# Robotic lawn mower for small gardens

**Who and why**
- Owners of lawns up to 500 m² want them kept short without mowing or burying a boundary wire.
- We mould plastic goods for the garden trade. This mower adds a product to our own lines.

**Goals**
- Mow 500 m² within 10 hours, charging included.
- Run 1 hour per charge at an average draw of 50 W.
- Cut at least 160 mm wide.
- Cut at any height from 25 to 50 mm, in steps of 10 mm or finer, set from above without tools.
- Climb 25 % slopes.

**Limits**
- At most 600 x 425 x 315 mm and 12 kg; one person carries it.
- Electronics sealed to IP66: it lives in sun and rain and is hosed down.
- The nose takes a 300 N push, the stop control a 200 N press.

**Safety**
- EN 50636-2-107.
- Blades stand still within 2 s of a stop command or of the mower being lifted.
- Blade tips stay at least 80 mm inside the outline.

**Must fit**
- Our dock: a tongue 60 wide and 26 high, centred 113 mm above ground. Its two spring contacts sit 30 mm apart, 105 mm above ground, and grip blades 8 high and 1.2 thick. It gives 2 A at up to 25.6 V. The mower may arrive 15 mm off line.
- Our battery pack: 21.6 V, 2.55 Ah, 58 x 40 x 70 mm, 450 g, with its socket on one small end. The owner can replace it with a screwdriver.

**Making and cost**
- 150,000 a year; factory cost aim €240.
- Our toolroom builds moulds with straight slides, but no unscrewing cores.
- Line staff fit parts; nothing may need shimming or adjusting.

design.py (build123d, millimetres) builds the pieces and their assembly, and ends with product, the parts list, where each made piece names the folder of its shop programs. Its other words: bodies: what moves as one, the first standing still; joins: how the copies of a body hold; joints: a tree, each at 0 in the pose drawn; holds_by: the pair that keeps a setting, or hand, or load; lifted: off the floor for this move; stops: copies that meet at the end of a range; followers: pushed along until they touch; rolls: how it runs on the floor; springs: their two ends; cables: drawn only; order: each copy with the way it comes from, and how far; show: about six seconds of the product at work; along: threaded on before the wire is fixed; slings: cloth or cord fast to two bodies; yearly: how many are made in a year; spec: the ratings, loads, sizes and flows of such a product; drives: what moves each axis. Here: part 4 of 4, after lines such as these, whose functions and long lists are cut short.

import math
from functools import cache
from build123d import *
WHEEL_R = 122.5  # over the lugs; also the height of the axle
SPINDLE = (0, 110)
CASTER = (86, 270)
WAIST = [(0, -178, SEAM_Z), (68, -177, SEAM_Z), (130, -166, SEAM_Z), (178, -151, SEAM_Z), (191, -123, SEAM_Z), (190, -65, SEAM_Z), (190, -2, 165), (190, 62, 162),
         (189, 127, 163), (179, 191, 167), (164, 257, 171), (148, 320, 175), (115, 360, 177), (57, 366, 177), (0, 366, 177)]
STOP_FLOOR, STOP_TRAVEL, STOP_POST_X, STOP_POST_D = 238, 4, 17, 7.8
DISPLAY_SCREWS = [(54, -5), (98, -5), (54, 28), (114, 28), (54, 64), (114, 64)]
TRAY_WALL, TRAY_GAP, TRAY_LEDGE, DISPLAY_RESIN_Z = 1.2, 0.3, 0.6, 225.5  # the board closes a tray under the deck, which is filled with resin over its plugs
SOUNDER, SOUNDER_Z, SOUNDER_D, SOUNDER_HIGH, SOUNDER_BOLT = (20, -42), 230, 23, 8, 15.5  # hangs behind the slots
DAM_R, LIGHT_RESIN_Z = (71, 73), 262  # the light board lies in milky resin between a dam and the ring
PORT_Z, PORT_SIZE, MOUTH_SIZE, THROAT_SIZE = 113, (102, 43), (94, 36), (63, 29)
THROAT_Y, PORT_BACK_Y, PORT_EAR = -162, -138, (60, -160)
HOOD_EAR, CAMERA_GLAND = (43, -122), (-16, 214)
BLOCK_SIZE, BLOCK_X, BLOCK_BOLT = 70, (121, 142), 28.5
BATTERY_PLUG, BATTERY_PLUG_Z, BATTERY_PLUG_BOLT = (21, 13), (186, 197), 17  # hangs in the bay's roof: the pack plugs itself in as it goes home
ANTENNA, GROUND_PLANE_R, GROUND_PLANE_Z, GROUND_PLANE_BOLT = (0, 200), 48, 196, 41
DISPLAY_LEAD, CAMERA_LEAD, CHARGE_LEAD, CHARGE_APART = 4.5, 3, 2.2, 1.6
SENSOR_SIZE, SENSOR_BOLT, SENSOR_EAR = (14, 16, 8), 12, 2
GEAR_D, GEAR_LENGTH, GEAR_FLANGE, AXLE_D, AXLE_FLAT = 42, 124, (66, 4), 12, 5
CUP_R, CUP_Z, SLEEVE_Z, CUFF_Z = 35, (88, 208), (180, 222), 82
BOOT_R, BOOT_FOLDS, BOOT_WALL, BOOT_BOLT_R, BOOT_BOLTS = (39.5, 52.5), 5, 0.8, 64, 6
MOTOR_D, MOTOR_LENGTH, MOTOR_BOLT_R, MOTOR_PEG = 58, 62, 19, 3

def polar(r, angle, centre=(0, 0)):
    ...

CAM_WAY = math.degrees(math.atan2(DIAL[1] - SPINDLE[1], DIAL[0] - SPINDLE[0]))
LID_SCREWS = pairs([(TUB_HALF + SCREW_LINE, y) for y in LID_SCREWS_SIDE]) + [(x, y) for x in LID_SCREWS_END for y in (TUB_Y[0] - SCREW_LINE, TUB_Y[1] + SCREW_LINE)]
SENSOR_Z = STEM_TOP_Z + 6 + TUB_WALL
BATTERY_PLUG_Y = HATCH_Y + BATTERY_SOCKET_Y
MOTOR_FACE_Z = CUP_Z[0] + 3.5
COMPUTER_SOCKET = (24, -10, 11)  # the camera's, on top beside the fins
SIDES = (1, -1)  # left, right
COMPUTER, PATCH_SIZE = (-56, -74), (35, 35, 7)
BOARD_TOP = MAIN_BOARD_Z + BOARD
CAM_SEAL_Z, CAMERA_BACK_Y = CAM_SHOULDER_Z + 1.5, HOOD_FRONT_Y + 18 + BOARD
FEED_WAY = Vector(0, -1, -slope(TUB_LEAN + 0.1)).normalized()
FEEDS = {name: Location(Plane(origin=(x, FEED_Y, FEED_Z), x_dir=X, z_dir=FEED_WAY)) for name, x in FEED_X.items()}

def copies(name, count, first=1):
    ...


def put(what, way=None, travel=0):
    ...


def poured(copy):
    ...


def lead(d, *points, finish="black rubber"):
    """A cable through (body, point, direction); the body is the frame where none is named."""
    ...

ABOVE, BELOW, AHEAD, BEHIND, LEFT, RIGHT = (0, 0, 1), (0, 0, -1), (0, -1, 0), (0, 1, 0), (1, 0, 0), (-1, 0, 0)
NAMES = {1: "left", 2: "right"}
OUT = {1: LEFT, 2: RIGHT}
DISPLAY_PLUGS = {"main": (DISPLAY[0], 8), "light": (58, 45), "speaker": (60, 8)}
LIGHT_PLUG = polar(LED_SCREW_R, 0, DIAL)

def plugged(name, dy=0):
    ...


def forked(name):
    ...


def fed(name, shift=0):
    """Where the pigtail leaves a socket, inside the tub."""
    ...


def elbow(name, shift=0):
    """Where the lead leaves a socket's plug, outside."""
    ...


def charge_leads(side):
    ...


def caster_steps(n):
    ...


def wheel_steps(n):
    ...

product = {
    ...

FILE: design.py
    # Rails: 21.6 V from the pack (25.2 V full), fused at 7.5 A, for the three bridges and the wheels' brakes; 5 V 3 A from it or from the dock for the computer, motors' Hall sensors and, behind a 2 A fuse, display, light and sound;
    # 3.3 V 0.8 A for controller, receiver, inertial and lift sensors. A transistor cuts the pack off from all of them: the middle key turns it on, and the controller holds it on or lets it go.
    # The dock gives 2 A up to 25.6 V, which reaches the pack through the two contacts, a 3 A fuse, a transistor and a diode; the controller turns that on only under 25.2 V and from 0 to 45 C at the pack's thermistor.
    # Each motor has a three-phase bridge on the main board and one lead of three phases and five Hall wires, with two more for each wheel's brake: wheels 0.9 A on 2.5 A bridges that chop at 2 A (5 N m), disc 2.3 A (5.5 A peak) on a 6 A bridge.
    # The controller reads all three currents; a bump shows in the wheels' current and at the inertial sensor.
    # The stop cap's magnet works two linear Hall sensors on the display board. The mower runs only while both read a released cap: a press, a lost magnet, a dead sensor or a broken wire stops it.
    # Gates then short the wheels' windings, which brakes them, cut the current of their brakes, whose springs then hold them, and put the disc's bridge to sleep. Whenever that sleeps, 3.75 ohm brake the disc with 3.4 A in 1.5 s, with no help from controller or pack.
    # Both casters hanging for 0.2 s stop the disc in the same way; one over a hollow doesn't, and neither stops the wheels. The controller reads each caster.
    # The cap springs back; the controller keeps the mower stopped until its keys restart it
    # No lead passes the lid. Those of camera, display and contacts are plugged into the tub's front wall; the antenna's lies in a loop, so that it is plugged in with the lid held beside the tub.
    "cables": [
        lead(4, ((0, BATTERY_PLUG_Y + BATTERY_PLUG[1] / 2, 194), BEHIND), ((20, 283, 194), LEFT), ((48, 256, 192), (0.2, -1, -0.1)), ((88, 196, 168), (0.5, -1, -0.3)),
             *forked("battery"), ((56, 0, 172), (-1, -0.5, 0.25)), ((4, -24, 176), (-1, -0.55, -0.35)), plugged("battery")[1]),
        *[lead(4.5, ((side * (BLOCK_X[1] - GEAR_LENGTH), side * -9, WHEEL_R + 6), (-side, 0, 0)), ((side * -4, side * -9, WHEEL_R + 26), ABOVE), ((side * 46, -17, 168), (side, -0.6, -0.1)), plugged(name)[1]) for side, name in zip(SIDES, NAMES.values())],
        lead(4.5, ("deck", (*SPINDLE, MOTOR_FACE_Z + MOTOR_LENGTH), ABOVE), ("deck", (*polar(CUP_R - 2, CAM_WAY + 180, SPINDLE), 192), (*polar(1, CAM_WAY + 180), 0)), ("deck", (*polar(CUP_R + 14, CAM_WAY + 180, SPINDLE), 192), (*polar(1, CAM_WAY + 180), 0)),
             ((84, 110, 172), AHEAD), ((66, 40, 186), (-0.5, -1, 0.1)), ((36, -14, 184), (-0.4, -1, -0.35)), *plugged("cutter")),
        lead(2.5, ((CASTER[0], CASTER[1] - SENSOR_SIZE[1] / 2, SENSOR_Z + 3), AHEAD), *forked("left lift"), ((108, -30, 168), (-0.1, -1, 0)), *plugged("left lift")),
        lead(2.5, ((-CASTER[0], CASTER[1] - SENSOR_SIZE[1] / 2, SENSOR_Z + 3), AHEAD), *forked("right lift"), ((-50, -50, 186), LEFT), ((70, -54, 176), (1, 0, -0.3)), *plugged("right lift")),
        lead(1.8, ((*ANTENNA, GROUND_PLANE_Z + 1), BELOW), ((16, 196, 182), LEFT), ((62, 198, 176), (1, 0.4, -0.1)), ((56, 222, 168), RIGHT), ((-56, 218, 164), RIGHT), *forked("antenna"), ((-76, -14, 180), (1, -1, 0.1)),
             ((-36, -56, 172), (1, -0.4, -0.2)), *plugged("antenna")),
        lead(DISPLAY_LEAD, fed("Display"), ((28, -68, 156), (0.8, 0.6, 0.6)), ((58, -72, 176), (1, -0.7, 0)), *plugged("display")),
        lead(DISPLAY_LEAD, elbow("Display"), ((34, -120, 185), (1, 0.2, 0.3)), ((54, -110.5, 202), (0.3, 0.45, 0.85)), ((55, -92, 216.7), (-0.1, 1, 0.03)), ((52, -56, 216.7), BEHIND), ((74, -24, 217.5), (0.6, 1, 0.1)),
             ((DISPLAY_PLUGS["main"][0], DISPLAY_PLUGS["main"][1] - 9, DISPLAY_RESIN_Z), (0, 1, 0.5))),
        lead(2.5, ((DISPLAY_PLUGS["light"][0] - 3, DISPLAY_PLUGS["light"][1], DISPLAY_RESIN_Z), (-1, 0, -0.8)), ((40, 45, 219.5), RIGHT), ((0, 50, 232), (-1, 0, 0.5)), ((-24, 54, 250), ABOVE), ((-6, 54, 267), LEFT),
             ((LIGHT_PLUG[0], LIGHT_PLUG[1], LIGHT_RESIN_Z), (1, 0, -1))),
        lead(2, ((DISPLAY_PLUGS["speaker"][0] - 4, DISPLAY_PLUGS["speaker"][1], DISPLAY_RESIN_Z), (-1, 0, -0.8)), ((40, 3, 219), (-1, -0.6, 0)), ((SOUNDER[0], SOUNDER[1] + SOUNDER_D / 2, SOUNDER_Z - 5), AHEAD)),
        lead(CAMERA_LEAD, fed("Camera"), ((-10, -80, 157), ABOVE), ((-21, -82, 168), (-1, -0.2, 0)),
             *[((COMPUTER[0] + COMPUTER_SOCKET[0], COMPUTER[1] + COMPUTER_SOCKET[1], z), BELOW) for z in (156, BOARD_TOP + COMPUTER_SOCKET[2])]),
        lead(CAMERA_LEAD, elbow("Camera"), ((CAMERA_GLAND[0], -117.4, 203), ABOVE), ((CAMERA_GLAND[0], CAMERA_BACK_Y + 2, CAMERA_GLAND[1]), AHEAD)),
        *[cable for side in SIDES for cable in charge_leads(side)],
    ],
    "order": [
        # The tub stands upright until its lid is screwed down
        put("Tub-1"), put(copies("Guide rod", 2), ABOVE, 110), put("Detent spring-1", ABOVE, 80), put("Detent ball-1", ABOVE, 60), put("Height cam-1", ABOVE, 60), put("Cam seal-1", ABOVE, 55),
        {"group": "cup", "steps": [put("Motor carrier-1"), put("Guide bush-1", BELOW, 15), put("Guide bush-2", ABOVE, 15), put("Motor seal-1", ABOVE, 145), put(["Cutting motor-1", "Cutting shaft-1"], ABOVE, 170),
                                   put(copies("Motor washer", 4), BELOW, 25), put(copies("Motor screw", 4), BELOW, 35)]},
        put("@cup", ABOVE, 170),
        *[step for n in NAMES for step in (put(f"Gearmotor seal-{n}", OUT[n], 15), put([f"Gearmotor-{n}", f"Wheel shaft-{n}"], OUT[n], 135), put(copies("Gearmotor screw", 4, 4 * n - 3), OUT[n], 30))],
        {"group": "board", "steps": [put("Main board-1"), put("Vision computer-1", ABOVE, 10)]}, put("@board", ABOVE, 70), put(copies("Board screw", 6), ABOVE, 70), put(copies("Lift sensor", 2), ABOVE, 30), put(copies("Sensor screw", 4), ABOVE, 20),
        put("Battery plug-1", ABOVE, 20), put(copies("Plug screw", 2), ABOVE, 20),
        *[{"group": f"feed {n}", "steps": [put(f"{name} socket-1"), put(f"Socket seal-{n}", AHEAD, 20)]} for n, name in enumerate(FEEDS, 1)],
        *[step for n in (1, 2, 3) for step in (put(f"@feed {n}", -FEED_WAY, 20), put(f"Socket nut-{n}", FEED_WAY, 15))],
        {"group": "antenna", "steps": [put("Ground plane-1"), put("Satellite antenna-1", ABOVE, 10)]},
        {"group": "lid", "steps": [put("Lid-1"), put("@antenna", BELOW, 35), put(copies("Antenna screw", 3), BELOW, 35), put("Pressure vent-1", ABOVE, 15)]},
        put("Lid gasket-1", ABOVE, 100), put("@lid", ABOVE, 100), put(copies("Lid screw", len(LID_SCREWS)), ABOVE, 50),
        # Turned over, with cam and cup held by the lid
        put("Bellows-1", BELOW, 65), put("Bellows clamp-1", BELOW, 25), put("Bellows ring-1", BELOW, 60), put(copies("Bellows screw", BOOT_BOLTS), BELOW, 50),
        put("Disc hub-1", BELOW, 35), put("Hub washer-1", BELOW, 20), put("Hub screw-1", BELOW, 25), put("Set screw-1", AHEAD, 12), put("Blade shield-1", BELOW, 40), put(copies("Shield screw", 4), BELOW, 35),
        {"group": "battery", "steps": [put("Battery-1"), put("Battery pad-1", ABOVE, 10)]}, put("@battery", BELOW, 100),
        put("Hatch gasket-1", BELOW, 15), put("Hatch-1", BELOW, 15), put(copies("Hatch screw", 4), BELOW, 20), put("Service plug-1", BELOW, 15),
        *caster_steps(1), *caster_steps(2),
        {"group": "stop", "steps": [put("Stop cap-1"), put("Stop magnet-1", BELOW, 15)]},
        {"group": "panel", "steps": [put("Top panel-1"), put("Keypad-1", BELOW, 30), put("Display bezel-1", ABOVE, 20), put("Display window-1", ABOVE, 20), put(copies("Stop spring", 2), ABOVE, 30), put("@stop", ABOVE, 30),
                                     put(copies("Stop washer", 2), BELOW, 20), put(copies("Stop screw", 2), BELOW, 25), put("Display board-1", BELOW, 20), put(copies("Display screw", len(DISPLAY_SCREWS)), BELOW, 25),
                                     put("Loudspeaker-1", BELOW, 20), put(copies("Speaker screw", 2), BELOW, 20), poured("Display resin-1"),
                                     put("Light board-1", ABOVE, 15), put(copies("Light screw", 3), ABOVE, 20), put("Light ring-1", ABOVE, 15), poured("Light resin-1"), put("Dial cover-1", ABOVE, 20), put(copies("Cover screw", 4), BELOW, 50)]},
        {"group": "camera", "steps": [put("Camera bezel-1"), put("Light strip-1", AHEAD, 10), put("Camera glass-1", BEHIND, 20), put("Camera-1", BEHIND, 20), put(copies("Camera screw", 2), BEHIND, 20), put("Camera hood-1", BEHIND, 30)]},
        {"group": "top", "steps": [put("Shell-1"), put("@camera", BELOW, 90), put(copies("Hood screw", 2), BELOW, 45), put("@panel", ABOVE, 60), put(copies("Panel screw", 6), BELOW, 75)]},
        put("@top", ABOVE, 120), put(copies("Shell screw", 6), BELOW, 60), put("Dial-1", ABOVE, 40), put("Scale ring-1", ABOVE, 20), put([f"{name} plug-1" for name in FEEDS], FEED_WAY, 12),
        {"group": "socket", "steps": [put("Charging socket-1"), put(copies("Charging contact", 2), AHEAD, 60)]},
        {"group": "bumper", "steps": [put("Bumper-1"), put("@socket", BEHIND, 90), put(copies("Socket screw", 2), BEHIND, 70), put("Nose band-1", ABOVE, 90)]},
        put("@bumper", AHEAD, 90), put(copies("Nose screw", 4), BELOW, 110), put("Skirt-1", BEHIND, 290), put(copies("Skirt screw", 4), BELOW, 100),
        *wheel_steps(1), *wheel_steps(2),
        {"group": "disc", "steps": [put("Cutting disc-1"), put(copies("Insert", 3), BELOW, 15), put(copies("Blade", 3), BELOW, 10), put(copies("Pivot screw", 3), BELOW, 15)]},
        put("@disc", BELOW, 25), put(copies("Disc screw", 3), BELOW, 25),
    ],
    "show": [
        {"move": {"dial": 200}, "seconds": 1.5}, {"light": True, "seconds": 0.5}, {"move": {"roll": 500, "disc": -2880}, "seconds": 3, "steady": True},
        {"move": {"left swivel": 60, "right swivel": 60}, "seconds": 0.7}, {"move": {"stop button": -STOP_TRAVEL}, "seconds": 0.3},
    ],
    "spec": {"size": [545, 385, 285], "grams": 11200, "volts": 21.6, "watts": 50, "ip": 66, "run_hours": 1,
             "loads": [{"on": "Stop cap-1", "newtons": 200, "way": list(BELOW)}, {"joint": "dial", "newton_metres": 3}, {"joint": "left wheel", "newton_metres": 5},
                       {"on": "Bumper-1", "newtons": 300, "way": list(BEHIND), "at": [PORT_EAR[0], WAIST[1][1], PORT_Z]}]},
}
